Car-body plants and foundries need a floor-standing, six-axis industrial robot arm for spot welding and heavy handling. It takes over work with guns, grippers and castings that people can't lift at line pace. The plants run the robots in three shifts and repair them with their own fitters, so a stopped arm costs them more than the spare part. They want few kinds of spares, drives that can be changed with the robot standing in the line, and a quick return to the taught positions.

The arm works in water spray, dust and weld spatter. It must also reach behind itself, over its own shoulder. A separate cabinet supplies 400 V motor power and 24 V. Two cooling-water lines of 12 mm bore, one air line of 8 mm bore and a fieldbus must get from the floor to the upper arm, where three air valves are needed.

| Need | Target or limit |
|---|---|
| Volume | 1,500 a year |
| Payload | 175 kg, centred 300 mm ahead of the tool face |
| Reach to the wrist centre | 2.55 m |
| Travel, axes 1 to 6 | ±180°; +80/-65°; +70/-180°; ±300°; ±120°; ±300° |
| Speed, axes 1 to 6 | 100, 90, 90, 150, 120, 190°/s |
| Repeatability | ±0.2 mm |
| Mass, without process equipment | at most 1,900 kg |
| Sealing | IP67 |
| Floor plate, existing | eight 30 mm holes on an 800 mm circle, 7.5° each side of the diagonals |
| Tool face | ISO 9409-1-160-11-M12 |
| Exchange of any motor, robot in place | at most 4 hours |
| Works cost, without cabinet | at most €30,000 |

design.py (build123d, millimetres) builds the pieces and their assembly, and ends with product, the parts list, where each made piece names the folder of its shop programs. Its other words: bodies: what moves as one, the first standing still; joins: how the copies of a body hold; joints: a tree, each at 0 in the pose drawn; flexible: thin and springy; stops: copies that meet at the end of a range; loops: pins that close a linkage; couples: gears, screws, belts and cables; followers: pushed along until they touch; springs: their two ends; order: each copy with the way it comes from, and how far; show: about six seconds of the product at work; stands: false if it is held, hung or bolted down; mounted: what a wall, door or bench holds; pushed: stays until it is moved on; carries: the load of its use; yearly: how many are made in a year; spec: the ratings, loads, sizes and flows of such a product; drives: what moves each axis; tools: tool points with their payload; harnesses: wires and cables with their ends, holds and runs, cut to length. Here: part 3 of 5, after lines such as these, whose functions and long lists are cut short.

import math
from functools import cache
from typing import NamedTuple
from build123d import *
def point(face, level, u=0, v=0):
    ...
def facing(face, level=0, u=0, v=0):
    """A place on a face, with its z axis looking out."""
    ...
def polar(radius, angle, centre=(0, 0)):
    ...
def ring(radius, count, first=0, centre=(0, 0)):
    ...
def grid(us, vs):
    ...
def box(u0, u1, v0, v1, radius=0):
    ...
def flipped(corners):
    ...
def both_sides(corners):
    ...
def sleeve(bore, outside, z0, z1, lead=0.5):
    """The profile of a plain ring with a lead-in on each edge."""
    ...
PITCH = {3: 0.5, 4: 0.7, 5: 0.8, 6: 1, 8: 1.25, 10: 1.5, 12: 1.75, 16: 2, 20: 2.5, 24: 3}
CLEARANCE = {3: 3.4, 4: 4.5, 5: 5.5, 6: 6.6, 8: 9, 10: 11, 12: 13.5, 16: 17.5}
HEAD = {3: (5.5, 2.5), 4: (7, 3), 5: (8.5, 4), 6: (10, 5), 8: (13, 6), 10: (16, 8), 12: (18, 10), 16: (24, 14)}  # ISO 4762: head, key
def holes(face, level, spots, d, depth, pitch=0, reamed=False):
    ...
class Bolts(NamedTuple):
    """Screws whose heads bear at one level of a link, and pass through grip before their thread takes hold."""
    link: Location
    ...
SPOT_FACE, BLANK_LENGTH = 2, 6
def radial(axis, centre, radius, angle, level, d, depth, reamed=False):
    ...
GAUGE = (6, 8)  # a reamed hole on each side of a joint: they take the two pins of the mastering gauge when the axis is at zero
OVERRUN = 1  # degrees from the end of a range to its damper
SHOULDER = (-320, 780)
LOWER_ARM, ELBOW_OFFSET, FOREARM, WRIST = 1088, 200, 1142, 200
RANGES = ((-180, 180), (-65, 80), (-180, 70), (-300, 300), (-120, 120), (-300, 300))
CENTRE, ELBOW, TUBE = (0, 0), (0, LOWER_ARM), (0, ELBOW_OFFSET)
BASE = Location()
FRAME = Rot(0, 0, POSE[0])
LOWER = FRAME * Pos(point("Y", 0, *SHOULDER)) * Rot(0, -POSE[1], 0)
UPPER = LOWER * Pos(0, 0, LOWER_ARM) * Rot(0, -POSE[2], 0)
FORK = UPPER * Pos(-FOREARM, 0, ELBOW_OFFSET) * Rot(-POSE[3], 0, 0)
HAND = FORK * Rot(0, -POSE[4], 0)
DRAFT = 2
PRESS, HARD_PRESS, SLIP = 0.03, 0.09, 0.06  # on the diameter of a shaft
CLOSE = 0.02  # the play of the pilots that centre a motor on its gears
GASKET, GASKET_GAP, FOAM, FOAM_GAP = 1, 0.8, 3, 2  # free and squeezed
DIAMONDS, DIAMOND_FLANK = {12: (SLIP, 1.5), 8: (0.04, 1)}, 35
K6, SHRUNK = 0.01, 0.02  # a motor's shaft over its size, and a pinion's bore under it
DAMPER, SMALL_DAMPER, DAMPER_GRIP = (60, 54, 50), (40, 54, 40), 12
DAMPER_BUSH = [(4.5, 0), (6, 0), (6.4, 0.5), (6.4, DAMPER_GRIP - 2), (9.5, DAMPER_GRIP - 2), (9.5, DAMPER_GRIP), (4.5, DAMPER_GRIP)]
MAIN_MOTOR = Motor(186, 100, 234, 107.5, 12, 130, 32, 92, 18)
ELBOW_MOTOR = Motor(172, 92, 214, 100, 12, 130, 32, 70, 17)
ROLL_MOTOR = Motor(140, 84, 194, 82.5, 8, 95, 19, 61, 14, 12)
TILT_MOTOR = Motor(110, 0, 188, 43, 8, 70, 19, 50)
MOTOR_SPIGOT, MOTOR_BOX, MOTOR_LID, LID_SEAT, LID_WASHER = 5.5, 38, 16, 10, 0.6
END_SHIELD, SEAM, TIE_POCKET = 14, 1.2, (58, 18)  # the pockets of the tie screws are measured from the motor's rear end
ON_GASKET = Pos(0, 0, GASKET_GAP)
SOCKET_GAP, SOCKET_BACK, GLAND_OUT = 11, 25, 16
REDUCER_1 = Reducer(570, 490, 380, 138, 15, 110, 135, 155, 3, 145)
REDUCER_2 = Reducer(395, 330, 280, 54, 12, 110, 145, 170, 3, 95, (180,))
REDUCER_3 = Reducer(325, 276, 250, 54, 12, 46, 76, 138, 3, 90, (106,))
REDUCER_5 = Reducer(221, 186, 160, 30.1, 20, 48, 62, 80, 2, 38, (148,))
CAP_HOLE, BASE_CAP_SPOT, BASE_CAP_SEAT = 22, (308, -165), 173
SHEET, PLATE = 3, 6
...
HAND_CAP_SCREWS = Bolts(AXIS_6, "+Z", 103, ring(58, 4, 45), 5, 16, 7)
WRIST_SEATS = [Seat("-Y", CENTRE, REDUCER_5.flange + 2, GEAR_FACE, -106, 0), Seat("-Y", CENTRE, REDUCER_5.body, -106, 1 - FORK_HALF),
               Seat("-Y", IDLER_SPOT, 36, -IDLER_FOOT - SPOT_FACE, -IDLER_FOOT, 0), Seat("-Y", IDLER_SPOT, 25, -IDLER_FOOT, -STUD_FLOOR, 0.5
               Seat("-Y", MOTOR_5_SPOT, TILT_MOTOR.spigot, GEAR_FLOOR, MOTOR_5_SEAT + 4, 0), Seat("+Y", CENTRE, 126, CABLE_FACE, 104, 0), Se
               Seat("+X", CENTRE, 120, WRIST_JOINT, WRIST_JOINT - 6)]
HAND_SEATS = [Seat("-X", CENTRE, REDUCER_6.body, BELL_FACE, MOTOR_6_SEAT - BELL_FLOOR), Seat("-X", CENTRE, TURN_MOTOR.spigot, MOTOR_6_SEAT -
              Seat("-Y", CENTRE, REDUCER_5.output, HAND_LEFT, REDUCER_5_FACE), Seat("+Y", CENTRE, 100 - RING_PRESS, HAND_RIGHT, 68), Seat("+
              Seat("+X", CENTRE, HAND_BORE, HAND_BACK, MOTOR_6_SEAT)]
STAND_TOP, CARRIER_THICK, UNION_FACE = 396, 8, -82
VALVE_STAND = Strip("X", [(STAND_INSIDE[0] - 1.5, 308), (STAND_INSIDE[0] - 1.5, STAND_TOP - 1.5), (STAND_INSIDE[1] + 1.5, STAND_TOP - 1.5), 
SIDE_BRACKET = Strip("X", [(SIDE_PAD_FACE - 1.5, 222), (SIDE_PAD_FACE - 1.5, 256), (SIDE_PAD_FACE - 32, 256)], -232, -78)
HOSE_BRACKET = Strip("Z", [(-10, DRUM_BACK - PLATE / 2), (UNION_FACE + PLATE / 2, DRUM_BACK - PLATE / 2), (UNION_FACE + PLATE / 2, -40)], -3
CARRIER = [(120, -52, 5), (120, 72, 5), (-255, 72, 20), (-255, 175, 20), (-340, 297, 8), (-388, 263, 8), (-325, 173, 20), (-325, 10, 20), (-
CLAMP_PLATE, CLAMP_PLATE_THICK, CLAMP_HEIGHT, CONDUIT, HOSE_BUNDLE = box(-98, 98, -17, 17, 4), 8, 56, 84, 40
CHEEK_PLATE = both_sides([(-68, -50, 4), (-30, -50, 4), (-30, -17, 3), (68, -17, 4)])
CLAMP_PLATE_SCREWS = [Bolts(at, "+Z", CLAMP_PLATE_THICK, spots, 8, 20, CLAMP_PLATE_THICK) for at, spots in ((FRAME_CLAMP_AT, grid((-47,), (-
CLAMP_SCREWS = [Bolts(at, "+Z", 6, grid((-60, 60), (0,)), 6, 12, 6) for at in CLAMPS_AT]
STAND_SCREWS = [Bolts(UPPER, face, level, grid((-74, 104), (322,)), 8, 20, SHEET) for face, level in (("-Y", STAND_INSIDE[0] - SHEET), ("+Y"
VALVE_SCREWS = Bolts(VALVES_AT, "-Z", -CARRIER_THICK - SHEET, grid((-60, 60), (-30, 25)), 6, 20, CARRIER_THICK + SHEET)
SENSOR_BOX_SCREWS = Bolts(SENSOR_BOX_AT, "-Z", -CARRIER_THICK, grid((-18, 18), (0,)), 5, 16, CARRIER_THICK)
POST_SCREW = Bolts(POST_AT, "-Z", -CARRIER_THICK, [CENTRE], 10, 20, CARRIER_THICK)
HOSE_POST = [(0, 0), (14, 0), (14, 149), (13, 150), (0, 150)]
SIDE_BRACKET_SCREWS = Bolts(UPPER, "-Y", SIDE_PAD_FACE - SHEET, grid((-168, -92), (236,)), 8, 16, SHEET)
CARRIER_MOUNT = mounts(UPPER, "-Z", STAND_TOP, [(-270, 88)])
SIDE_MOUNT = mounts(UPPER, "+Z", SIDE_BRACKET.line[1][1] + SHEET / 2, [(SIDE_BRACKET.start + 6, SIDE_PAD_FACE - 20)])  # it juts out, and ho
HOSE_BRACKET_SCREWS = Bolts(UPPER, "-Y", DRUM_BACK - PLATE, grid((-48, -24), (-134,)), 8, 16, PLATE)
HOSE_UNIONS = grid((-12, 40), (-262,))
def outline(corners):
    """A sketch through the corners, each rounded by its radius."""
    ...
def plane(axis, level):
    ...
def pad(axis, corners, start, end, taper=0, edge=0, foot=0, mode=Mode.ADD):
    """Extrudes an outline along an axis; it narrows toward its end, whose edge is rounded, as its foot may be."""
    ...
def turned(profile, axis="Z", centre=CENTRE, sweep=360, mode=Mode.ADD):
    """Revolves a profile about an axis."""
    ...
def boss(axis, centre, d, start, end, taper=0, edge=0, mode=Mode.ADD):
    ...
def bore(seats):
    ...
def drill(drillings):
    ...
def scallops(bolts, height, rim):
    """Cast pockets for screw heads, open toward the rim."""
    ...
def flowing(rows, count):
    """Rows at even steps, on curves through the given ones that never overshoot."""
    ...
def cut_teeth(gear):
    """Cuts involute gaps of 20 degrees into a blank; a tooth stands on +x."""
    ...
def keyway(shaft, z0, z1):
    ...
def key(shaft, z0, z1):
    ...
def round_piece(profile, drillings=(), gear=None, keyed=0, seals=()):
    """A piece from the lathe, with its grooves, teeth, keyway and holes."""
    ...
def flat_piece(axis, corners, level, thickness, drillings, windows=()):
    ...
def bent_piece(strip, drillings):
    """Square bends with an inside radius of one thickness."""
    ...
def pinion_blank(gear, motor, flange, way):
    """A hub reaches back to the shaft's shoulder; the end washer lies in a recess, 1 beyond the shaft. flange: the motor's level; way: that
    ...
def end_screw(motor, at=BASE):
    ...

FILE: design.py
# ---------------------------------------------------------------- frame
def frame_body():
    with BuildPart() as body:
        pad("Z", TABLE, TABLE_JOINT + 4, TABLE_TOP, DRAFT, 8)
        turned([(282, TABLE_JOINT + 5), (283, TABLE_JOINT), (319, TABLE_JOINT), (320, TABLE_JOINT + 5)])
        pad("Y", LEFT_WALL, WALL_IN, WALL_OUT, edge=12, foot=8)
        turned([(0, COVER_SEAT), (232, COVER_SEAT), (DRUM_RADIUS, -66, 14), (DRUM_RADIUS, DRUM_IN, 6), (0, DRUM_IN)], "Y", SHOULDER)
        pad("Y", RIGHT_CHEEK, CHEEK_IN, CHEEK_OUT, edge=14, foot=8)
        pad("Y", CHEEK_PANEL, CHEEK_IN + 10, CHEEK_OUT + 4, edge=6)
        pad("Y", CHEEK_SWELL, CHEEK_OUT - 1, CHEEK_OUT + 2, 60)
        boss("Y", SHOULDER, 124, 370, CHEEK_BOSS)
        pad("Y", box(166, 204, 440, 742, 14), WALL_IN - 10, 30, edge=10)
        for side in (-1, 1):
            middle = BALANCER_PLANE + side * LUG_SPAN
            pad("X", box(middle - LUG_HALF - 1, middle + LUG_HALF + 1, TRUNNION[1] - 102, TRUNNION[1] + 102, 6), 172, LUG_SEAT)
        for x in (105, 165):
            pad("X", [(WALL_OUT + 10, 440), (WALL_OUT - 34, 440), (WALL_OUT - 12, 640, 60), (WALL_OUT + 10, 720)], x - 11, x + 11, edge=7, foot=7)
        for x, z in CHEEK_FEET:
            pad("Y", box(x - 26, x + 26, z - 32, z + 62, 24), CHEEK_IN - 12, FOOT_FACE, edge=5)
        for spot in CHEEK_BUTTONS:
            boss("Y", spot, 36, CHEEK_OUT - 12, CHEEK_OUT + 3, 8, 2)
        with Locations(DAMPERS_2):
            pad("Y", ABUTMENT, DRUM_IN - 10 - STOP_2.level, ABUTMENT_TOP - STOP_2.level)
        pad("X", box(-24, 24, 416, 442, 4), 310, TRAY_SCREWS[1].level - TRAY_THICK)
        boss("Y", ACCESS, 118, CHEEK_OUT - 4, CHEEK_OUT + 7, 20, 3)
        boss("Y", CABLE_PORT, CABLE_PORT_D + 22, WALL_OUT + 5, WALL_OUT - 10, DRAFT, 5)
        pad("Z", WING, WING_TOP, TABLE_JOINT + 4.5, DRAFT, 12)
    return body.part


def frame_room():
    with BuildPart() as room:
        pad("Z", MOTOR_1_WINDOW, TABLE_JOINT - 10, TABLE_TOP + 5)
        pad("Z", CABLE_WELL, TABLE_JOINT - 10, TABLE_TOP + 5)
        boss("Z", CENTRE, BRIM + 4 * BRIM_ROOM, TABLE_JOINT - 10, BRIM_TOP + BRIM_ROOM, edge=3)
        for spot in HOUSING_PLUGS.spots:
            boss("Z", spot, 36, TABLE_JOINT - 10, TABLE_TOP + 5)
        boss("Y", CABLE_PORT, CABLE_PORT_D, WALL_OUT - 20, WALL_IN + 5)
        boss("Y", ACCESS, 84, CHEEK_IN - 5, CHEEK_BOSS + 5)
        pad("Z", WING_POCKET, WING_TOP + 10, WING_FLOOR, edge=3)
        pad("Y", WING_PORT, -100, -60)
        pad("Y", TABLE_RELIEF, 85, 200)
    return room.part


FRAME_TOOLING = [(-135, -335), (172, -330), *grid((-150, 130), (120, 210, 340))]  # pilot holes take the screws that hold the casting on the mill
FRAME_HOLES = (FRAME_SCREWS.tapped(depth=27.5) + holes("-Z", TABLE_JOINT, FRAME_DOWELS, 12, 16, reamed=True) + REDUCER_2_SCREWS.tapped(FRAME) + COVER_2_SCREWS.tapped(FRAME)
               + [h for b in LUG_SCREWS + FRAME_MOUNTS + TRAY_SCREWS + DAMPER_SCREWS[:2] + [WING_SCREWS, MEASURING_POSTS, CLAMP_PLATE_SCREWS[0], SWIVEL_SCREWS] for h in b.tapped(FRAME)]
               + holes("+Y", CHEEK_OUT + 3, CHEEK_BUTTONS[-1:], 20, 24, PITCH[20])
               + holes("-Y", COVER_SEAT, LIFTING_EYES[:1], 32, 56) + holes("-Y", TABLE[0][1], LIFTING_SOCKETS, 22, 12)
               + [h for b in FRAME_BLANKS for h in b.tapped(depth=9)] + holes("+Y", CHEEK_OUT, grid((-7, 18), (564,)), 10, 16, PITCH[10])
               + radial("Y", SHOULDER, DRUM_RADIUS, STOP_2.angle, 20, *GAUGE, True))
FRAME_PILOTS = holes("+Z", TABLE_TOP, FRAME_TOOLING, 9, 40) + holes("-Y", COVER_SEAT, LIFTING_EYES, 9, 120) + holes("+Y", FOOT_FACE, CHEEK_FEET, 9, 72)
DRUM_PILOTS = holes("+Y", DRUM_IN, [polar(216, a, SHOULDER) for a in (35, 55, 80, 100, 125, 145, 170, 190)], 9, DRUM_IN - COVER_SEAT + 5)
FOOT_THREADS = holes("+Y", FOOT_FACE, CHEEK_FEET, 20, 30, PITCH[20])


def make_frame():
    with BuildPart() as frame:
        add(frame_body())
        add(frame_room(), mode=Mode.SUBTRACT)
        bore(FRAME_SEATS)
        drill(FRAME_PILOTS + DRUM_PILOTS)
        drill(FOOT_THREADS + FRAME_HOLES)
    return frame.part


SHOULDER_COVER_HOLES = COVER_2_SCREWS.clear() + MOTOR_2_SCREWS.tapped(COVER_2_AT, 20) + COVER_2_PLUGS.tapped(depth=33)


def make_shoulder_cover():
    return round_piece(SHOULDER_COVER, SHOULDER_COVER_HOLES, seals=[COVER_2_SEAL])


def make_support_shaft():
    return round_piece(SUPPORT_SHAFT, SUPPORT_HOLES)


def damper(across, along, height):
    with BuildPart() as block:
        pad("Z", box(-across / 2, across / 2, -along / 2, along / 2, 9), 0, height, 3, 4)
        turned([(0, 0), (6.5, 0), (6.5, DAMPER_GRIP - 2), (10, DAMPER_GRIP - 2), (10.6, height), (0, height)], mode=Mode.SUBTRACT)
    return block.part


def make_damper():
    return damper(*DAMPER)


def make_small_damper():
    return damper(*SMALL_DAMPER)


def make_damper_bush():
    return round_piece(DAMPER_BUSH)


WING_LID_THREADS = BRAKE_POSTS.tapped(FRAME)


def make_wing_lid():
    openings = Bolts(BUTTON_CAP_AT, "+Z", 0, BUTTONS, 12, 0, SHEET).clear(FRAME) + holes("+Z", WING_SEAT + SHEET, [WING_CAP_SPOT], CAP_HOLE, SHEET + 1)
    return flat_piece("Z", WING_LID, WING_SEAT, SHEET, WING_SCREWS.clear() + WING_LID_THREADS + openings)


def make_wing_gasket():
    return flat_piece("Z", WING_LID, WING_TOP, FOAM, WING_SCREWS.clear(), [WING_POCKET])


def button_cap_outside():
    with BuildPart() as cap:
        pad("Z", BUTTON_CAP, 0, BUTTON_CAP_HEIGHT, 10, 6)
        for spot in BUTTONS:
            boss("Z", spot, BUTTON_WELL, BUTTON_CAP_HEIGHT, BUTTON_SKIN[1], 5, mode=Mode.SUBTRACT)
    return cap.part


def make_button_cap():
    """It stands on the lid all round each of the six buttons, whose skins lie sunk: a palm or a tool presses none, and a finger one."""
    with BuildPart() as cap:
        add(button_cap_outside())
        for room in BUTTON_CAP_ROOMS:
            pad("Z", room, 0, BUTTON_SKIN[0], 3, mode=Mode.SUBTRACT)
        for spot in BUTTONS:
            boss("Z", spot, BUTTON_WELL, 0, BUTTON_SKIN[0], 3, mode=Mode.SUBTRACT)
            boss("Z", spot, 7, BUTTON_SKIN[0] + 1, -7, 3)
    return cap.part


def pegs(headers, way):
    return [first + way * u for poles, first in headers for span in [1.5 * poles - 3] for u in ((span / 2,) if poles < 8 else (PEG_IN, span - PEG_IN))]


def make_measuring_board():
    spots = grid(pegs(MEASURING_HEADERS, 1), [MEASURING_BOARD[2][1] - HEADER_DEPTH + PEG_AHEAD])
    holder = holes("+Z", BOARD_THICK, [(CELL_SPOT[0] + u, CELL_SPOT[1]) for u in CELL_PEGS], 3.2, 3)
    return flat_piece("Z", MEASURING_BOARD, 0, BOARD_THICK, holder + holes("+Z", BOARD_THICK, MEASURING_SCREWS.spots, 3.2, 3) + holes("+Z", BOARD_THICK, spots, 3, 3))


def make_brake_board():
    spots = grid([BRAKE_BOARD[0][0] + HEADER_DEPTH - PEG_AHEAD], pegs(BRAKE_HEADERS, -1))
    return flat_piece("Z", BRAKE_BOARD, 0, BOARD_THICK, holes("+Z", BOARD_THICK, BRAKE_SCREWS.spots, 3.2, 3) + holes("+Z", BOARD_THICK, spots, 3, 3))


def octagon(width, flat, radius):
    a, b = width / 2, flat / 2
    return both_sides([(-a, -b, radius), (-b, -a, radius), (b, -a, radius), (a, -b, radius)])


def motor_rim(motor):
    return octagon(motor.width, motor.flat, 12)


def motor_mouth(motor):
    return octagon(motor.width - 32, motor.flat - 18, 10)


def lid_screws(motor, at=BASE):
    """Those of the elbow motor stand on its other two flats, clear of the roll motor."""
    spots = grid((8 - motor.width / 2, motor.width / 2 - 8), (4 - motor.flat / 2, motor.flat / 2 - 4))
    return Bolts(at * ON_GASKET, "+Z", motor.length + LID_SEAT, [s[::-1] for s in spots] if motor is ELBOW_MOTOR else spots, 5, 20, LID_SEAT + GASKET_GAP, washer=LID_WASHER)


def motor_lid_body(motor):
    with BuildPart() as body:
        pad("Z", motor_rim(motor), motor.length, motor.length + MOTOR_LID, 4, 5)
        scallops(lid_screws(motor), 8, motor_rim(motor))
    return body.part


def motor_lid_room(motor):
    with BuildPart() as room:
        pad("Z", octagon(motor.width - 40, motor.flat - 22, 12), motor.length, motor.length + MOTOR_LID - 5, 6, 3)
    return room.part


def motor_lid(motor):
    with BuildPart() as lid:
        add(motor_lid_body(motor))
        add(motor_lid_room(motor), mode=Mode.SUBTRACT)
        drill(lid_screws(motor).clear())
    return lid.part


def make_main_motor_lid():
    return motor_lid(MAIN_MOTOR)


def make_elbow_motor_lid():
    return motor_lid(ELBOW_MOTOR)


def make_roll_motor_lid():
    return motor_lid(ROLL_MOTOR)


def motor_gasket(motor):
    return flat_piece("Z", motor_rim(motor), motor.length, GASKET, lid_screws(motor).clear(BASE), [motor_mouth(motor)])


def make_main_motor_gasket():
    return motor_gasket(MAIN_MOTOR)


def make_elbow_motor_gasket():
    return motor_gasket(ELBOW_MOTOR)


def make_roll_motor_gasket():
    return motor_gasket(ROLL_MOTOR)


# ---------------------------------------------------------------- balancer
def balancer_body():
    with BuildPart() as body:
        turned(CAN)
        for side in (-1, 1):
            boss("X", CENTRE, 100, side * 150, side * TRUNNION_SHOULDER, 25)
        loft([plane("Y", level) * outline(corners) for level, corners in CAN_EAR], ruled=True)
    return body.part


# Grease runs along each trunnion and out across it into the bush, and through the nose into the groove of the guide ring
GREASE_WAYS = ([h for b in CAN_NIPPLES for h in b.bores(None, 0, 3, 20)]
               + [h for x in (-194, 194) for a in (0, 180) for h in radial("X", CENTRE, TRUNNION_D / 2, a, x, 3, TRUNNION_D / 2 + 2)])
CAN_HOLES = CAN_SCREWS.tapped(depth=32) + GUIDE_SCREWS.tapped() + holes("+X", 10, [CAN_EAR_EYE], 16, 22) + [h for b in CAN_NIPPLES for h in b.tapped()]
GUIDE_RING_HOLES = GUIDE_SCREWS.clear() + holes("+X", 42, [(0, GREASE_LEVEL)], 3, 9) + holes("-X", -42, [(0, GREASE_LEVEL)], 3, 9)


def make_balancer_housing():
    with BuildPart() as housing:
        add(balancer_body())
        for side in (-1, 1):
            turned([(0, side * 170), (TRUNNION_D / 2, side * 170), (TRUNNION_D / 2, side * (TRUNNION_END - 1)), (TRUNNION_D / 2 - 1, side * TRUNNION_END), (0, side * TRUNNION_END)], "X")
        turned(CAN_ROOM, mode=Mode.SUBTRACT)
        bore(CAN_SEATS)
        drill(CAN_HOLES)
        for way in GREASE_WAYS:
            drill([way])
    return housing.part


CAN_COVER_HOLES = CAN_SCREWS.clear() + JACK_PLUGS.tapped(depth=40)


def make_balancer_cover():
    return round_piece(CAN_COVER, CAN_COVER_HOLES)


def make_guide_bar():
    return round_piece(GUIDE_BAR)


def make_guide_ring():
    floor, width = GREASE_GROOVE
    with BuildPart() as guide:
        turned(GUIDE_RING)
        turned(box(floor, 43, GREASE_LEVEL - width / 2, GREASE_LEVEL + width / 2), mode=Mode.SUBTRACT)
        drill(GUIDE_RING_HOLES)
    return guide.part


def make_piston_rod():
    return round_piece(PISTON_ROD)


def make_rod_bush():
    return round_piece(ROD_BUSH)


def make_piston():
    return round_piece(PISTON)


def rod_eye_body():
    with BuildPart() as body:
        for side in (-1, 1):
            pad("Z", ROD_EYE[:4] + [(34, ROD_SHOULDER + 3), (-34, ROD_SHOULDER + 3)] + ROD_EYE[6:], 0, side * EYE_HALF, DRAFT)
    return body.part


def make_rod_eye():
    with BuildPart() as eye:
        add(rod_eye_body())
        split(bisect_by=plane("Y", ROD_SHOULDER))
        bore(EYE_SEATS)
        drill(EYE_HOLES)
    return eye.part


def make_spring_seat():
    return round_piece(SPRING_SEAT)


def coil(spring):
    outside, wire, *_ = spring
    return round_piece(box(outside / 2 - wire, outside / 2, 0, SPRING_LENGTHS[COILS.index(spring)]))


def make_outer_spring():
    return coil(OUTER_SPRING)


def make_middle_spring():
    return coil(MIDDLE_SPRING)


def make_inner_spring():
    return coil(INNER_SPRING)


def trunnion_lug_body():
    with BuildPart() as body:
        for side in (-1, 1):
            pad("Z", LUG, 0, side * LUG_HALF, DRAFT, 2)
    return body.part


def make_trunnion_lug():
    with BuildPart() as lug:
        add(trunnion_lug_body())
        split(bisect_by=plane("X", LUG_SEAT - TRUNNION[0]))
        bore(LUG_SEATS + LUG_SCREWS[0].counterbores())
        drill(LUG_SCREWS[0].clear())
    return lug.part


def make_trunnion_bush():
    return round_piece(LUG_BUSH)


def make_eye_pin():
    return round_piece(EYE_PIN, PIN_SCREWS.clear())


def make_pin_spacer():
    return round_piece(PIN_SPACER)


# ---------------------------------------------------------------- lower arm
def arm_section(z, front, back, left, bevel, wall=0):
    front, back, left, right = front + wall, back - wall, left + wall, ARM_RIGHT - wall
    lean, round_ = (ARM_PARTING - left) * math.tan(math.radians(DRAFT)), 26 - wall
    bevel -= 0.55 * wall
    return plane("Z", z) * outline([(front, ARM_PARTING), (front + lean, left, round_), (back - lean, left, round_), (back, ARM_PARTING),
                                    (back - 2, right, round_ - 6), (front + 1.5 * bevel, right, 20), (front + 1, right - bevel, 8)])


def lower_arm_body():
    with BuildPart() as body:
        loft([arm_section(*row) for row in flowing(ARM_ROWS, 26)])
        turned(ELBOW_SCOOP, "Y", ELBOW, mode=Mode.SUBTRACT)
        boss("Y", ELBOW, 2 * HEAD_RADIUS, ARM_PARTING, ARM_RIM, DRAFT, 3)
        boss("Y", ELBOW, 2 * HEAD_RADIUS, ARM_PARTING, HEAD_FACE, DRAFT)
        boss("Y", ELBOW, 268, ARM_RIM + 1, HEAD_RECESS + 2, 12, 5, mode=Mode.SUBTRACT)
        boss("Y", CENTRE, 2 * HEEL_RADIUS, FORK_GAP[0] + 1, HEEL_FACE, DRAFT)
        pad("Y", HEEL_LOBE, FORK_GAP[0] + 1, HEEL_FACE + 4, DRAFT, 5)
        pad("Y", HEEL_EAR, FORK_GAP[1] - 1, ARM_RIM, DRAFT)
        for centre, level in ((CENTRE, HEEL_FACE), (ELBOW, HEAD_FACE)):
            boss("Y", centre, 100, level - 1, level + 14, 15, 3, mode=Mode.SUBTRACT)
        for spot in ARM_BUTTONS + [(h.at.X, h.at.Z) for h in CLAMP_PLATE_SCREWS[1].tapped(LOWER)]:
            boss("Y", spot, 38, ARM_RIGHT - 8, ARM_RIM, 10)
        for spot in LEFT_BUTTONS:
            boss("Y", spot, 34, LEFT_BUTTON_FACE + 14, LEFT_BUTTON_FACE, 10, 1.5)
        boss("Y", HEAD_BUTTON, 48, HEAD_RECESS, ARM_BLANKS[2].level, 20)
        pad("Y", ARM_RIB, 160, ARM_RIB_FACE, 8, 2)
        pad("Y", STOP_2.lug(), LUG_FLARE, STOP_2.level - DAMPER[1] / 2, 1.2)
        pad("Y", STOP_2.lug(), LUG_FLARE, LUG_ROOT, -35)
        with Locations(point("Y", 0, *ELBOW)):
            pad("Y", STOP_3.lug(), ARM_PARTING, STOP_3.level - SMALL_DAMPER[1] / 2, 1.2)
            for end in (HEAD_FACE + 5, HEAD_RECESS):
                pad("Y", STOP_3.lug(135), ARM_PARTING, end, 1.2)
    return body.part


def lower_arm_room():
    """The harness runs through the arm, from the forked heel to the scoop at the elbow."""
    with BuildPart() as room:
        loft([arm_section(*row, ARM_WALL) for row in flowing(ARM_ROWS, 26) if 0 < row[0] < 1030])
        turned([(0, 100), (350, 100), (254, HEAD_FACE + 19, 20), (170, HEAD_FACE + 19, 12), (170, ARM_RIM), (0, ARM_RIM)], "Y", ELBOW, mode=Mode.SUBTRACT)
        for wall in (HEEL_WALL, EAR_WALL):
            pad("X", wall, -260, 260, mode=Mode.SUBTRACT)
        pad("Z", box(-118, 140, 172, 258, 36), 700, 900)
        boss("Y", ARM_MOUNTS.spots[0], 40, ARM_RIGHT, ARM_MOUNTS.level, 4, mode=Mode.SUBTRACT)
        pad("Y", HEEL_SLOT, *FORK_GAP, edge=EAR_FILLET, foot=HEEL_FILLET)
        boss("Y", ARM_PORT, ARM_PORT_D, 190, 100, DRAFT)
        boss("Y", CENTRE, 96, FORK_GAP[1] - 10, ARM_RIM + 30, DRAFT)
    return room.part


ARM_PILOTS = holes("-Y", HEEL_FACE + 14, [CENTRE], 9, 36)
ARM_HOLES = (OUTPUT_2_SCREWS.tapped(LOWER, 27) + ARM_PLUG.tapped(depth=36) + OUTPUT_3_SCREWS.clear() + CLAMP_PLATE_SCREWS[1].tapped(LOWER, 22)
             + [h for b in (PIN_SCREWS, GUARD_SCREWS, ARM_MOUNTS, SYNC_SCREWS) for h in b.tapped(LOWER)] + [h for b, depth in zip(ARM_BLANKS, (10, 24, 12)) for h in b.tapped(depth=depth)]
             + DOWEL_2.hole(LOWER, -1) + DOWEL_3.hole(LOWER, -1) + radial("Y", CENTRE, STOP_2.outer, STOP_2.angle, 56, *GAUGE, True) + radial("Y", ELBOW, HEAD_RADIUS, 90, 286, *GAUGE, True))


def make_lower_arm():
    with BuildPart() as arm:
        add(lower_arm_body())
        add(lower_arm_room(), mode=Mode.SUBTRACT)
        bore(ARM_SEATS + HEEL_SEAL_SEATS + ARM_PLUG.counterbores())
        with Locations([Pos(point("Y", 0, *ELBOW)) * Rot(0, -a, 0) for a in HEAD_BEARINGS]):
            pad("Y", HEAD_POCKET, HEAD_RECESS, OUTPUT_3_SCREWS.skin, mode=Mode.SUBTRACT)
        drill(ARM_PILOTS + ARM_HOLES)
    return arm.part

def make_sync_plate():
    """Its notch stands at the foot of the front damper's seat when axis 2 is at zero."""
    inner, outer = SYNC_RADII
    with BuildPart() as plate:
        with Locations(Rot(0, -SYNC_BEARING - SYNC_HALF, 0)):
            turned(box(inner, outer, FORK_GAP[0], FORK_GAP[0] + SHEET), "Y", sweep=2 * SYNC_HALF)
        pad("Y", SYNC_TAB, FORK_GAP[0], FORK_GAP[0] + SHEET)
        pad("Y", [polar(outer - 6, SYNC_BEARING), polar(outer + 2, SYNC_BEARING - 2), polar(outer + 2, SYNC_BEARING + 2)], 0, 200, mode=Mode.SUBTRACT)
        drill(SYNC_SCREWS.clear())
    return plate.part


def make_conduit_guard():
    with BuildPart() as guard:
        turned(GUARD, "Y", ELBOW)
        pad("Y", [ELBOW, *[polar(300, GUARD_FROM + GUARD_SWEEP * k / 2, ELBOW) for k in range(3)]], 0, 400, mode=Mode.INTERSECT)
        drill(GUARD_SCREWS.clear())
    return guard.part


# ---------------------------------------------------------------- upper arm
def arm_housing_body():
    with BuildPart() as body:
        turned(BARREL, "X", TUBE)
        pad("X", GEAR_CASE, CASE_FACE, CASE_FRONT, DRAFT, 12)
        pad("X", MOTOR_4_PAD, CASE_FRONT + 16, MOTOR_4_SEAT)
        pad("Y", MOTOR_4_BLEND, MOTOR_4_CENTRE[0] - 58, MOTOR_4_CENTRE[0] + 58)
        pad("Y", STRAP_PAD, 70, STRAP_FACE)
        turned(ELBOW_DRUM, "Y")
        pad("Y", box(-87, 87, -87, 87, 32), DRUM_BACK + 5, MOTOR_3_SEAT)
        pad("Y", ELBOW_WEB, 50, 136, edge=16, foot=12)
        pad("Y", SIDE_PAD, -60, SIDE_PAD_FACE, DRAFT, 4)
        for corners in STAND_BOSSES:
            pad("Y", corners, *STAND_INSIDE)
        pad("Z", HANGER_PAD, HANGER_SEAT + 10, HANGER_SEAT, 10)
        with Locations(UPPER.inverse() * ELBOW_MOUNT.places()[0]):
            boss("Z", CENTRE, 40, -48, 0, 8)
        with Locations(Rot(0, STOP_3.spread + OVERRUN + RANGES[2][1] - STOP_3.angle, 0)):
            turned(STOP_RIB, "Y", sweep=360 + RANGES[2][0] - RANGES[2][1] - 2 * (STOP_3.spread + OVERRUN))
        boss("Y", (-32, ELBOW_OFFSET), 34, -88, -101, 10, 2)
    return body.part


def arm_housing_room():
    with BuildPart() as room:
        boss("X", TUBE, 152, BARREL_NOSE - 20, CASE_FACE)
        pad("Y", WEB_ROOM, 63, 110, edge=6, foot=6)
        pad("X", GEAR_ROOM, CASE_FACE + 20, CASE_FLOOR, edge=3)
        boss("X", MOTOR_4_CENTRE, 60, MOTOR_4_SEAT - 20, CASE_FACE)
        boss("Y", CENTRE, REDUCER_3.body - 8, DRUM_FACE + 20, 129, edge=1.5)
    return room.part


ARM_HOUSING_HOLES = ([h for b in [REDUCER_3_SCREWS, CASE_SCREWS, SIDE_BRACKET_SCREWS, HOSE_BRACKET_SCREWS, STRAP_SCREWS, *STAND_SCREWS, ELBOW_MOUNT, HANGER_SCREWS, DRUM_MOUNT, *DAMPER_SCREWS[2:4]]
                      for h in b.tapped(UPPER)]
                     + MOTOR_3_SCREWS.tapped(UPPER, 20) + MOTOR_4_SCREWS.tapped(UPPER, 15) + [h for b in ARM_HOUSING_PLUGS for h in b.tapped(depth=29)]
                     + holes("-Y", SIDE_PAD_FACE, [(-92, 146)], 8, 14, PITCH[8]) + radial("Y", CENTRE, STOP_3.outer, 90, 246, *GAUGE, True) + radial("X", TUBE, 108, 90, -229, *GAUGE, True))
CASE_DOWEL_HOLES = holes("+X", CASE_FACE, CASE_DOWELS, 8, 12, reamed=True)


def arc_slot(width, sweep, start, end, mode=Mode.ADD):
    """Round-ended, about the z axis and even about +x."""
    with BuildPart() as slot:
        with BuildSketch(Plane.XY.offset(start)):
            with BuildLine(mode=Mode.PRIVATE):
                arc = CenterArc(CENTRE, SLIDER_RADIUS, -sweep / 2, sweep)
            SlotArc(arc, width)
        extrude(amount=end - start, dir=(0, 0, 1))
    add(slot.part, mode=mode)


def slider_groove():
    arc_slot(SLIDER_WIDE + 2 * SLIDER_PLAY, GROOVE_ARC, SLIDER_FOOT - SLIDER_PLAY, SLIDER_FOOT + SLIDER_THICK + SLIDER_PLAY, Mode.SUBTRACT)


def make_stop_slider():
    with BuildPart() as slider:
        arc_slot(SLIDER_WIDE, SLIDER_ARC, SLIDER_FOOT, SLIDER_FOOT + SLIDER_THICK)
    return slider.part


def make_arm_housing():
    with BuildPart() as housing:
        add(arm_housing_body())
        add(arm_housing_room(), mode=Mode.SUBTRACT)
        bore(ARM_HOUSING_SEATS + [s for b in ARM_HOUSING_PLUGS for s in b.counterbores()])
        with Locations(facing("+X", 0, *TUBE)):
            slider_groove()
        drill(ARM_HOUSING_HOLES + CASE_DOWEL_HOLES)
    return housing.part


def gear_cover_body():
    with BuildPart() as body:
        pad("X", GEAR_CASE, CASE_FACE, 266, 8, 14)
        turned(COVER_DOME, "X", TUBE)
        pad("X", COVER_STEP, 262, COVER_STEP_TOP, 20, 6)
        scallops(CASE_SCREWS, 60, GEAR_CASE)
    return body.part


def gear_cover_room():
    with BuildPart() as room:
        pad("X", GEAR_ROOM, CASE_FACE, 256, 20, 8)
        boss("X", TUBE, 170, 250, 268, 20, 5)
        boss("X", LAY_CENTRE, 188, CASE_FACE, 246, 3, 3)
        pad("X", [(0, 320, 20), (-80, 312, 30), (-228, 188, 30), (-228, 102, 22), (0, 88, 20)], 250, COVER_STEP_TOP - 11, 20, 4)
        for centre, d, level in ((LAY_CENTRE, 84, LAY_BOSS), (MOTOR_4_CENTRE, 54, COVER_BOSS)):
            boss("X", centre, d, 270, level, 8, mode=Mode.SUBTRACT)
    return room.part


GEAR_COVER_HOLES = CASE_SCREWS.clear() + CAP_SCREWS.tapped(UPPER) + holes("-X", CASE_FACE, CASE_DOWELS, 8, 10, reamed=True)


def make_gear_cover():
    with BuildPart() as cover:
        add(gear_cover_body())
        add(gear_cover_room(), mode=Mode.SUBTRACT)
        bore(GEAR_COVER_SEATS + CASE_SCREWS.counterbores())
        drill(GEAR_COVER_HOLES)
    return cover.part


def rear_cap_body():
    with BuildPart() as body:
        turned(REAR_CAP)
        scallops(CAP_SCREWS, 22, hexagon(228))
    return body.part


def rear_cap_room():
    with BuildPart() as room:
        turned(REAR_CAP_ROOM)
        for spot in CAP_SCREWS.spots:
            boss("Z", spot, 28, 68, 0, DRAFT, mode=Mode.SUBTRACT)
        pad("Y", CAP_NOTCH, -130, -90)
    return room.part


def make_rear_cap():
    with BuildPart() as cap:
        add(rear_cap_body())
        add(rear_cap_room(), mode=Mode.SUBTRACT)
        drill(CAP_SCREWS.clear())
    return cap.part


def tube_pads():
    for side in (-1, 1):
        pad("X", TUBE_PAD, side * 72, side * TUBE_PAD_FACE, 10, 3)
        pad("X", box(side * 48 - 6, side * 48 + 6, -612, -250, 5), 62, 78, 5, 3)


TUBE_PINS = DOWEL_4.hole(TUBE_AT, 1) + radial("Z", CENTRE, 85, 90, -250, *GAUGE, True)
TUBE_HOLES = WRIST_SCREWS.clear() + WHEEL_SCREWS.tapped() + TUBE_PAD_HOLES + TUBE_PINS


def make_tube_shaft():
    with BuildPart() as tube:
        turned(TUBE_SHAFT)
        tube_pads()
        drill(TUBE_HOLES)
    return tube.part


def make_tube_wheel():
    with BuildPart() as wheel:
        add(round_piece(TUBE_WHEEL_BLANK, WHEEL_SCREWS.clear(), TUBE_WHEEL))
        slider_groove()
    return wheel.part


def make_cable_tube():
    return round_piece(CABLE_TUBE)


def make_layshaft():
    with BuildPart() as shaft:
        turned(LAYSHAFT)
        cut_teeth(LAY_PINION)
        pad("X", LAY_KEY, LAY_KEY_FLOOR, LAY_KEY_FLOOR + LAY_KEY_HEIGHT, mode=Mode.SUBTRACT)
    return shaft.part


def make_lay_wheel():
    return round_piece(LAY_WHEEL_BLANK, gear=LAY_WHEEL, keyed=LAY_SEAT)


PINION_4_HOLES = holes("+X", 17, [(0, CROSS_PIN)], 6, 36, reamed=True)


def make_roll_pinion():
    return round_piece(PINION_4_BLANK, PINION_4_HOLES, PINION_4)


# ---------------------------------------------------------------- wrist
def wrist_section(x, left, right, half, radius):
    return plane("X", x) * outline([(0, -half), (right, 4 - half, radius), (right, half - 4, radius), (0, half), (left, half - 4, radius), (left, 4 - half, radius)])


def wrist_housing_body():
    with BuildPart() as body:
        loft([wrist_section(*row) for row in flowing(WRIST_ROWS, 9)])
        turned([(0, 440), (98, 440), (110, 466, 20), (110, WRIST_JOINT), (0, WRIST_JOINT)], "X")
        pad("Y", GEAR_CHEEK, 4 - FORK_HALF, GEAR_FACE, DRAFT)
        pad("Y", CABLE_CHEEK, 50, CABLE_FACE, DRAFT)
        pad("Y", THROAT_PAD, -THROAT_PAD_HALF, THROAT_PAD_HALF)
    return body.part


def wrist_housing_room():
    with BuildPart() as room:
        pad("Y", both_sides([(-180, -170), (285, -170), (THROAT, -88, 40)]), -FORK_HALF, FORK_HALF, edge=14, foot=14)
        pad("Y", THROAT_PAD, -THROAT_PAD_HALF, THROAT_PAD_HALF, mode=Mode.SUBTRACT)
        with Locations(Rot(0, 180 - FORK_RELIEF_SWEEP / 2, 0)):
            for profile in (FORK_RELIEF, flipped(FORK_RELIEF)):
                turned(profile, "Y", sweep=FORK_RELIEF_SWEEP)
        pad("Y", GEAR_POCKET, GEAR_FACE - 30, GEAR_FLOOR, edge=2)
        boss("Y", IDLER_SPOT, IDLER_BOSS, GEAR_FLOOR, -IDLER_FOOT - SPOT_FACE, 10, 2, mode=Mode.SUBTRACT)
        loft([wrist_section(*row) for row in WRIST_HOLLOW], ruled=True)
        boss("Y", MOTOR_5_SPOT, 114, GEAR_FLOOR, MOTOR_5_SEAT, mode=Mode.SUBTRACT)
        boss("Y", MOTOR_5_SPOT, 124, 0, CABLE_FACE + 30)
        pad("Y", WRIST_PASSAGE, 0, CABLE_FACE + 30)
        boss("X", CENTRE, 76, 452, WRIST_JOINT + 40)
    return room.part


WRIST_PILOTS = holes("-Y", GEAR_FACE - 3, WRIST_TOOLING, 6.8, 55)
WRIST_HOLES = ([h for b in [WRIST_SCREWS, JOURNAL_SCREWS, GEAR_SIDE_SCREWS, CABLE_COVER_SCREWS, WRIST_MOUNT, *DAMPER_SCREWS[4:]] for h in b.tapped(FORK)]
               + REDUCER_5_SCREWS.tapped(FORK, 13) + IDLER_SCREW.tapped(FORK, 13) + DOWEL_4.hole(FORK, -1) + holes("+Z", 99, [(0, 96)], *GAUGE, reamed=True))


def make_wrist_housing():
    with BuildPart() as housing:
        add(wrist_housing_body())
        add(wrist_housing_room(), mode=Mode.SUBTRACT)
        bore(WRIST_SEATS)
        drill(WRIST_PILOTS + MOTOR_5_SCREWS.clear(FORK) + WRIST_HOLES)
    return housing.part


def wrist_gear_cover_body():
    with BuildPart() as body:
        pad("Y", GEAR_SIDE, GEAR_FACE, GEAR_LID, 4, 14)
        scallops(GEAR_SIDE_SCREWS, 24, GEAR_SIDE)
        boss("Y", CENTRE, 154, GEAR_LID - 1, GEAR_LID + 1.5, 40, mode=Mode.SUBTRACT)
        for spot in GEAR_SIDE_PLUGS.spots:
            boss("Y", spot, 36, GEAR_LID - 1, GEAR_LID + 1, 20, mode=Mode.SUBTRACT)
    return body.part


def wrist_gear_cover_room():
    with BuildPart() as room:
        pad("Y", GEAR_SIDE_ROOM, GEAR_FACE, GEAR_LID + 11, 4, 4)
    return room.part


GEAR_SIDE_HOLES = GEAR_SIDE_SCREWS.clear() + GEAR_SIDE_PLUGS.tapped()


def make_wrist_gear_cover():
    with BuildPart() as cover:
        add(wrist_gear_cover_body())
        add(wrist_gear_cover_room(), mode=Mode.SUBTRACT)
        bore(GEAR_SIDE_PLUGS.counterbores())
        drill(GEAR_SIDE_HOLES)
    return cover.part


def make_wrist_gasket():
    return flat_piece("Y", GEAR_SIDE, GEAR_FACE - GASKET, GASKET, GEAR_SIDE_SCREWS.clear(FORK), [GEAR_WINDOW])


def cover_section(x, half, height, wall=0):
    half, height, foot = half - wall, height - wall, CABLE_FACE - 2 - wall / 6
    return plane("X", x) * outline(both_sides([(foot, -half), (CABLE_FACE + height, 0.25 * height - half, 0.85 * height)]))


def wrist_cable_cover_body():
    with BuildPart() as body:
        loft([cover_section(*row) for row in flowing(CABLE_COVER_ROWS, 32)])
        split(bisect_by=plane("Y", CABLE_FACE), keep=Keep.BOTTOM)
        scallops(CABLE_COVER_SCREWS, 30, CABLE_CHEEK)
    return body.part


def wrist_cable_cover_room():
    with BuildPart() as room:
        loft([cover_section(*row, 6) for row in flowing(CABLE_COVER_ROWS, 32) if -105 < row[0] < 410])
        split(bisect_by=plane("Y", CABLE_FACE), keep=Keep.BOTTOM)
    return room.part


CABLE_COVER_SINKS = holes("-Y", CABLE_FACE, CABLE_COVER_SCREWS.spots, 16, 4)  # for the heads of the screws that hold the casting on the mill


def make_wrist_cable_cover():
    with BuildPart() as cover:
        add(wrist_cable_cover_body())
        add(wrist_cable_cover_room(), mode=Mode.SUBTRACT)
        drill(CABLE_COVER_SINKS)
        drill(CABLE_COVER_SCREWS.clear())
    return cover.part


CABLE_GASKET = both_sides([(x, -half) for x, half, _ in CABLE_COVER_ROWS if not 0 < x < 345])
CABLE_GASKET_WINDOW = both_sides([(x + 4 * (x < 0), 10 - half) for x, half, _ in CABLE_COVER_ROWS[2:-3] if not 0 < x < 345] + [(410, -50)])


def make_cable_cover_gasket():
    return flat_piece("Y", CABLE_GASKET, CABLE_FACE, FOAM, CABLE_COVER_SCREWS.clear(FORK), [CABLE_GASKET_WINDOW])


WHEEL_5_BLANK, PINION_5_BLANK = sleeve(INPUT_5_SHAFT, 2 * WHEEL_5.tip, WHEEL_5.z0, WHEEL_5.z1), pinion_blank(PINION_5, TILT_MOTOR, -MOTOR_5_SEAT, 1)


def make_tilt_wheel():
    return round_piece(WHEEL_5_BLANK, gear=WHEEL_5, keyed=INPUT_5_SHAFT)


def make_idler():
    with BuildPart() as idler:
        add(round_piece(IDLER_BLANK, gear=IDLER))
        turned(IDLER_GROOVE, mode=Mode.SUBTRACT)
    return idler.part


def make_tilt_pinion():
    return round_piece(PINION_5_BLANK, gear=PINION_5, keyed=TILT_MOTOR.shaft)


def make_idler_stud():
    return round_piece(IDLER_STUD)


def make_idler_spacer():
    return round_piece(IDLER_SPACER)


def make_journal():
    return round_piece(JOURNAL, JOURNAL_SCREWS.clear())


def tilting_body():
    with BuildPart() as body:
        turned(TILTING_BODY, "X")
        boss("Y", CENTRE, 176, 0, HAND_LEFT, DRAFT)
        turned([(0, 0), (88, 0), (78, 40, 20), (60, 62, 10), (59, HAND_RIGHT), (0, HAND_RIGHT)], "Y")
    return body.part


def tilting_room(bore_d=HAND_BORE):
    with BuildPart() as room:
        boss("Y", CENTRE, 70, 0, HAND_RIGHT + 30)
        pad("Y", HAND_LEDGE, -1, HAND_RIGHT + 31, mode=Mode.SUBTRACT)
        boss("X", CENTRE, bore_d, MOTOR_6_SEAT, HAND_BACK + 40)
    return room.part


HAND_HOLES = ([h for b in (OUTPUT_5_SCREWS, REDUCER_6_SCREWS, HAND_CAP_SCREWS) for h in b.tapped(HAND)] + WIRE_CARRIER_SCREWS.tapped(depth=16) + MOTOR_6_SCREWS.clear(HAND) + DOWEL_5.hole(HAND, -1)
              + radial("Y", CENTRE, 88, 90, -10, *GAUGE, True) + radial("X", CENTRE, BELL_RADIUS, 90, -128.5, *GAUGE, True))


def make_tilting_body():
    with BuildPart() as hand:
        add(tilting_body())
        add(tilting_room(), mode=Mode.SUBTRACT)
        bore(HAND_SEATS)
        drill(HAND_HOLES)
    return hand.part


def make_hand_cap():
    return round_piece(HAND_CAP, HAND_CAP_SCREWS.clear(), seals=[HAND_CAP_SEAL])


def make_tool_flange():
    with BuildPart() as flange:
        turned(TOOL_FLANGE)
        bore(FLANGE_SCREWS.counterbores())
        drill(TOOL_HOLES + FLANGE_SCREWS.clear() + FLANGE_PINS)
    return flange.part

# ---------------------------------------------------------------- process package
STAND_HOLES = [h for b in STAND_SCREWS for h in b.clear()] + VALVE_SCREWS.clear(UPPER)
HOSE_BRACKET_HOLES = HOSE_BRACKET_SCREWS.clear() + holes("-X", UNION_FACE, HOSE_UNIONS, 20.5, PLATE + 1)
SWIVEL_BRACKET_HOLES = SWIVEL_SCREWS.clear() + holes("+Z", SWIVEL_LEVEL, SWIVEL_SPOTS, 20.5, SHEET + 1)
CARRIER_THREADS, CLAMP_PLATE_THREADS = CLAMP_SCREWS[2].tapped(UPPER, 10) + CARRIER_MOUNT.tapped(), CLAMP_SCREWS[0].tapped(FRAME_CLAMP_AT, 10)


def make_valve_stand():
    return bent_piece(VALVE_STAND, STAND_HOLES)


def make_side_bracket():
    return bent_piece(SIDE_BRACKET, SIDE_BRACKET_SCREWS.clear() + SIDE_MOUNT.tapped())


def make_cable_hanger():
    return bent_piece(HANGER, HANGER_SCREWS.clear() + HANGER_MOUNT.tapped())


def make_hose_bracket():
    return bent_piece(HOSE_BRACKET, HOSE_BRACKET_HOLES)


def make_strap_plate():
    return flat_piece("Y", STRAP_PLATE, STRAP_FACE, SHEET, STRAP_SCREWS.clear())


def make_wire_carrier():
    return bent_piece(WIRE_CARRIER, WIRE_CARRIER_SCREWS.clear())


def make_swivel_bracket():
    return bent_piece(SWIVEL_BRACKET, SWIVEL_BRACKET_HOLES)


def make_carrier_plate():
    return flat_piece("Z", CARRIER, STAND_TOP, CARRIER_THICK, CARRIER_THREADS + [h for b in (VALVE_SCREWS, SENSOR_BOX_SCREWS, POST_SCREW) for h in b.clear(UPPER)])


def make_clamp_plate():
    return flat_piece("Z", CLAMP_PLATE, 0, CLAMP_PLATE_THICK, CLAMP_PLATE_SCREWS[1].clear() + CLAMP_PLATE_THREADS)


def make_cheek_plate():
    return flat_piece("Z", CHEEK_PLATE, 0, CLAMP_PLATE_THICK, CLAMP_PLATE_SCREWS[0].clear() + CLAMP_PLATE_THREADS)


def tray_outline(reaches):
    """reaches: the x at which each of its two arms ends."""
    (a, first), (b, second) = zip(reaches, TRAY_TABS)
    return [(a, first.end), (a, first.start), *TRAY_INSIDE, (b, second.end), (b, second.start), *TRAY_OUTSIDE]


def make_hose_tray():
    with BuildPart() as tray:
        pad("Z", tray_outline([tab.line[-1][0] for tab in TRAY_TABS]), TRAY_LEVEL, TRAY_LEVEL + TRAY_THICK)
        for tab, screws in zip(TRAY_TABS, TRAY_SCREWS):
            add(bent_piece(tab, screws.clear()))
    return tray.part


def make_hose_post():
    return round_piece(HOSE_POST, POST_SCREW.tapped())


# ---------------------------------------------------------------- bought parts
def hexagon(across):
    return ring(across / math.sqrt(3), 6)


@cache
def screw(d, length):
    head, socket = HEAD[d]
    with BuildPart() as part:
        turned([(0, -length), (0.45 * d, -length), (d / 2, 0.05 * d - length), (d / 2, 0), (head / 2, 0), (head / 2, 0.9 * d), (0.44 * head, d), (0, d)])
        pad("Z", hexagon(socket), 0.45 * d, d, mode=Mode.SUBTRACT)
    return part.part


@cache
def oil_plug():
    with BuildPart() as part:
        turned([(0, -10), (8, -10), (8, 0), (10.5, 0), (10.5, 3), (0, 3)])
        pad("Z", hexagon(8), -4, 3, mode=Mode.SUBTRACT)
    return part.part


@cache
def blanking_plug(d):
    with BuildPart() as part:
        boss("Z", CENTRE, d, 0, -BLANK_LENGTH)
        boss("Z", CENTRE, 1.6 * d, 0, 2.5, edge=2)
        pad("Z", hexagon(d / 2), -1, 2.5, mode=Mode.SUBTRACT)
    return part.part


def hole_cap():
    r = CAP_HOLE / 2
    return round_piece([(0, 0), (r - 2, 0), (r - 2, -5), (r - 0.5, -5), (r + 0.02, -4), (r + 0.02, 0), (r + 3, 0), (r + 3, 2, 1.5), (0, 2)])


MOUNT_HEIGHT, MOUNT_WIDTH, CLAMP_FOOT, WRIST_BUNDLE = 12, 18, 10, 19


@cache
def harness_clamp(bundle):
    middle = CLAMP_FOOT + bundle / 2
    with BuildPart() as part:
        boss("Z", CENTRE, 6, 0, -8)
        pad("Z", hexagon(13), 0, CLAMP_FOOT - 1)
        boss("X", (0, middle), bundle + 8, -10, 10)
        pad("X", box(-bundle / 2 - 14, bundle / 2 + 14, middle - 2, middle + 2), -8, 8)
        for side in (-1, 1):
            boss("Z", (0, side * (bundle / 2 + 9)), 8, middle, middle + 6, edge=1)
        boss("X", (0, middle), bundle, -10, 10, mode=Mode.SUBTRACT)
    return part.part


@cache
def grease_nipple():
    with BuildPart() as part:
        turned([(0, -5.5), (3, -5.5), (3, 3), (2.3, 4.5), (3.25, 7), (2, 10), (0, 10)])
        pad("Z", hexagon(7), 0, 3)
    return part.part


def drain_elbow():
    with BuildPart() as part:
        boss("Z", CENTRE, 16, 0, -10)
        boss("Z", CENTRE, 22, 0, DRAIN_DROP + 10, edge=2)
        pad("Z", hexagon(17), DRAIN_DROP + 10, DRAIN_DROP + 16)
        boss("X", (0, DRAIN_DROP), 14, 0, DRAIN_REACH)
        boss("Z", CENTRE, 10, -10, DRAIN_DROP + 5, mode=Mode.SUBTRACT)
        boss("X", (0, DRAIN_DROP), 8, 0, DRAIN_REACH, mode=Mode.SUBTRACT)
    return part.part


def circlip(groove, free_edge, thickness):
    with BuildPart() as part:
        turned(box(groove / 2, free_edge / 2, 0, thickness), sweep=335)
    return part.part


def needle_bearing(shaft, outside, width):
    return round_piece(sleeve(shaft + 0.03, outside, 0, width))


def wiper(rod, outside, width):
    a, b = rod / 2, outside / 2
    return round_piece([(a + 1, 0), (b, 0), (b, width), (b - 1.5, width), (b - 1.5, 2.5), (a + 2, 2.5), (a + 1, width), (a - 0.03, width), (a - 0.03, width - 1)])


def cap_grommet():
    with BuildPart() as part:
        pad("Y", CAP_NOTCH, *CAP_GROMMET)
        boss("Y", CAP_ENTRY, WRIST_BUNDLE, *CAP_GROMMET, mode=Mode.SUBTRACT)
    return part.part


@cache
def tie_mount():
    with BuildPart() as part:
        half = MOUNT_WIDTH / 2
        pad("Z", box(-half, half, -half, half, 3), 0, MOUNT_HEIGHT)
        for way in "XY":
            pad(way, box(-4, 4, 5, 8), -half, half, mode=Mode.SUBTRACT)
        boss("Z", CENTRE, 6, 0, -8)
    return part.part


@cache
def standoff():
    with BuildPart() as part:
        pad("Z", hexagon(5.5), 0, STANDOFF)
        boss("Z", CENTRE, 3, 0, -3)
        boss("Z", CENTRE, 3, STANDOFF, 3, mode=Mode.SUBTRACT)
    return part.part


def dowel(d, length):
    return round_piece([(0, 0), (d / 2 - 0.5, 0), (d / 2, 1), (d / 2, length - 1), (d / 2 - 0.5, length), (0, length)])


def diamond_pin(d, length):
    """The round shank lies under z = 0; the head is relieved toward +x and -x."""
    play, land = DIAMONDS[d]
    r, half, slope = (d - play) / 2, length / 2, math.tan(math.radians(DIAMOND_FLANK))
    tip = math.sqrt(r ** 2 - land ** 2 / 4) + land / 2 / slope
    with BuildPart() as pin:
        turned([(0, -1), (r, -1), (r, half - 2), (r - 1, half), (0, half)])
        pad("Z", [(0, -tip), (tip * slope, 0), (0, tip), (-tip * slope, 0)], -1, half, mode=Mode.INTERSECT)
        turned([(0, -half), (d / 2 - 0.5, -half), (d / 2, 1 - half), (d / 2, -1), (0, -1)])
    return pin.part


def clocking(pin, pilot, head="+Z"):
    """A diamond pin in its place, turned so that it is relieved along the line to the pilot."""
    u, v, _ = Plane(pin.place).to_local_coords(pilot.position)
    return pin.place * Rot(0, 0, math.degrees(math.atan2(v, u))) * facing(head) * diamond_pin(pin.d, pin.length)


def parallel_key():
    with BuildPart() as part:
        pad("X", LAY_KEY, LAY_KEY_FLOOR, LAY_KEY_FLOOR + LAY_KEY_HEIGHT)
    return part.part


def bearing_ring(bore_d, outside, width, inner):
    middle, rib = (bore_d + outside) / 4 + (0 if inner else 0.03), (outside - bore_d) / 12
    play = 0 if inner else 0.03
    edge = bore_d / 2 if inner else outside / 2
    shoulder = middle + (-rib if inner else rib)
    return round_piece([(edge, 0), (shoulder, 0), (shoulder, 1), (middle, 1), (middle, width / 3 - play), (middle + rib, width / 3 - play), (middle + rib, 2 * width / 3 + play),
                        (middle, 2 * width / 3 + play), (middle, width - 1), (shoulder, width - 1), (shoulder, width), (edge, width)])


def lay_bearing_ring(inner):
    """The cone, whose back is at z = 0, or the cup that lifts off it."""
    (shaft, outside, width), (wide, narrow) = LAY_BEARING, LAY_RACE
    mouth, rib = width - LAY_CUP, narrow / 2 - 2
    if inner:
        return round_piece([(shaft / 2, 0.5), (shaft / 2 + 0.5, 0), (rib + 3, 0), ((wide - SLIP) / 2, mouth), ((narrow - SLIP + (wide - narrow) / LAY_CUP) / 2, width - 1), (rib, width - 1), (rib, width),
                            (shaft / 2, width)])
    return round_piece([(wide / 2, mouth), (outside / 2, mouth), (outside / 2, width - 0.5), (outside / 2 - 0.5, width), (narrow / 2, width)])


def lip_seal(shaft, outside, width):
    a, b = shaft / 2, outside / 2
    return round_piece([(a + 2, 0), (b, 0), (b, width), (b - 2.5, width), (b - 2.5, 2.5), (a + 4, 2.5), (a + 3, width - 1), (a, width - 1), (a, width - 3)])


def stator(motor):
    """Case with winding, brake and resolver, and the sockets for power and feedback."""
    half, level = motor.width / 2, motor.length - MOTOR_BOX / 2
    with BuildPart() as case:
        if motor.flat:
            pad("Z", box(-half, half, -half, half, 16), 0, motor.flange)
            pad("Z", octagon(motor.width - 2 * SEAM, motor.flat - SEAM, 11), motor.flange, motor.length)
            seams = (motor.flange - SEAM, motor.flange + END_SHIELD, motor.length - TIE_POCKET[0] - 8, motor.length)
            for start, end in zip(seams, seams[1:]):
                pad("Z", motor_rim(motor), start + SEAM, end)
            for spot in grid((3.5 - half, half - 3.5), (1 - motor.flat / 2, motor.flat / 2 - 1)):
                floor, top = [motor.length - depth for depth in TIE_POCKET]
                boss("Z", spot, 11, floor, top, mode=Mode.SUBTRACT)
                boss("Z", spot, 7, floor, floor + 4, edge=0.6)
            for spot in ring(motor.bolt_radius, 4, 45):
                boss("Z", spot, HEAD[motor.screw][0] + 5, motor.flange, motor.length, mode=Mode.SUBTRACT)
                boss("Z", spot, CLEARANCE[motor.screw], 0, motor.flange, mode=Mode.SUBTRACT)
            pad("Z", motor_mouth(motor), motor.length - MOTOR_BOX, motor.length, mode=Mode.SUBTRACT)
            pad("Z", box(-24, 24, SOCKET_BACK, SOCKET_BACK + 18, 2), motor.length - MOTOR_BOX, level + 10)
            pad("Y", box(-30, 30, level - 17, level + 17, 8), -half, -half - 5)
            boss("Y", (0, level), 30, -half, -half - GLAND_OUT, edge=4)
            boss("Y", (0, level), motor.gland, 20 - half, -half - GLAND_OUT, mode=Mode.SUBTRACT)
            drill(lid_screws(motor).tapped(BASE))
        else:
            boss("Z", CENTRE, motor.width, 0, motor.length, edge=4)
            drill(face_threads(motor))
            if motor is TILT_MOTOR:
                pad("Z", box(-42, -25, -22, 22, 2), motor.length - 4, motor.length + 26)
            else:
                pad("X", box(-11, 11, -MOTOR_6_SEAT - 12, -MOTOR_6_SEAT + 12, 2), half - 5, half + 1)
        boss("Z", CENTRE, motor.spigot - CLOSE, 0, -MOTOR_SPIGOT)
        turned(motor.seal.groove, mode=Mode.SUBTRACT)
        boss("Z", CENTRE, motor.shaft + 6.06, -MOTOR_SPIGOT, motor.length - 50, mode=Mode.SUBTRACT)
        boss("Z", CENTRE, half + 2, 29.9, motor.length - 69.9, mode=Mode.SUBTRACT)
    return case.part


def face_threads(motor):
    return holes("-Z", 0, ring(motor.bolt_radius, 4, 45), motor.screw, 17, PITCH[motor.screw])


def end_thread(motor):
    return end_screw(motor).tapped() if motor in (MAIN_MOTOR, TILT_MOTOR) else []


def rotor(motor):
    with BuildPart() as part:
        boss("Z", CENTRE, motor.shaft + K6, -motor.shoulder, -motor.reach, edge=0.8)
        boss("Z", CENTRE, motor.shaft + 6, -motor.shoulder, motor.length - 51)
        boss("Z", CENTRE, motor.width / 2, 30, motor.length - 70)
        if motor is ROLL_MOTOR:
            boss("X", (0, MOTOR_4_SEAT - CROSS_PIN), 6, -12, 12, mode=Mode.SUBTRACT)
        else:
            key(motor.shaft, 2 - motor.reach, motor.shaft - motor.reach)
        if end_thread(motor):
            drill(end_thread(motor))
    return part.part


def main_bearing(unit, play):
    """The line between case and carrier."""
    r = unit.output / 2 - SLIP / 2 + play
    return [(r, unit.nose + 8 - play), (r + 4, unit.nose + 8 - play), (r + 4, unit.nose + 24 + play), (r, unit.nose + 24 + play), (r, unit.length)]


def reducer_case(unit, drillings):
    body, flange, line = unit.body / 2 - SLIP / 2, unit.flange / 2, main_bearing(unit, 0.04)
    rear = (unit.body - CLOSE) / 2 if unit is REDUCER_2 else body
    return round_piece([(line[0][0], unit.nose), *line, (rear - 1, unit.length), (rear, unit.length - 1), (rear, unit.flange_to), (flange, unit.flange_to),
                        (flange, unit.flange_from), (body, unit.flange_from), (body, unit.nose + 1), (body - 1, unit.nose)], drillings, seals=[unit.seal])


def reducer_carrier(unit, drillings):
    line, r = main_bearing(unit, 0), unit.bore / 2
    if unit is REDUCER_1:
        inside = [(100.04, unit.length), (100.04, 150.04), (104, 150.04), (104, 140.06), (r, 140.06), (r, 0)]
    elif unit is REDUCER_5:
        inside = [(r, unit.length), (r, 30.04), (r + 5, 30.04), (r + 5, 19.96), (0, 19.96), (0, 0)]
    else:
        oil_way = 10 if unit is REDUCER_3 else 0
        inside = [(r, unit.length), (r, 20), (oil_way, 20), (oil_way, 0)]
    return round_piece([(line[0][0] - 0.5, 0), (line[0][0], 0.5), *line, *inside], drillings, seals=unit.face_seals)


def input_hub():
    return round_piece([INPUT_HUB[0], (103.5, 140.1), (103.5, 150), (100, 150), *INPUT_HUB[2:]], INPUT_1_HOLES)


def input_gear(unit, motor, span):
    """The reducer's own sun pinion, keyed on the motor's shaft; span runs from the output face to the motor's flange."""
    tip = span - motor.reach
    with BuildPart() as part:
        boss("Z", CENTRE, unit.bore - 2, 22, span - motor.shoulder)
        boss("Z", CENTRE, motor.shaft - SHRUNK, tip, span, mode=Mode.SUBTRACT)
        keyway(motor.shaft, tip, span)
    return part.part


def input_shaft():
    r = (INPUT_5_SHAFT - INPUT_5_PLAY) / 2
    with BuildPart() as part:
        turned([(0, 20), (19.5, 20), (19.5, 30), (15, 30), (15, 82), (r, 82), (r, 94), (10.5, 94), (10.5, 95.3), (r, 95.3), (r, 96.3), (10.5, 96.8), (0, 96.8)])
        key(INPUT_5_SHAFT, 83, 93)
    return part.part


def washer(bore_d, outside, thickness):
    return round_piece(box(bore_d / 2, outside / 2, 0, thickness))


def o_ring(seal):
    with BuildPart() as part:
        Torus((seal.bore + seal.cord) / 2, seal.cord / 2)
    return part.part


def spring_pin(d, length):
    with BuildPart() as part:
        turned(sleeve(0.6 * d, d, 0, length, 0.4), sweep=345)
    return part.part


def wing_grommet():
    with BuildPart() as part:
        pad("Y", WING_PORT, *WING_GROMMET)
        boss("Y", WING_ENTRY, 25, *WING_GROMMET, mode=Mode.SUBTRACT)
    return part.part


def grommet():
    return round_piece([(2.8, -12), (6.5, -12), (7, -11), (7, 0), (10, 0), (10, 3, 2), (2.8, 3)])
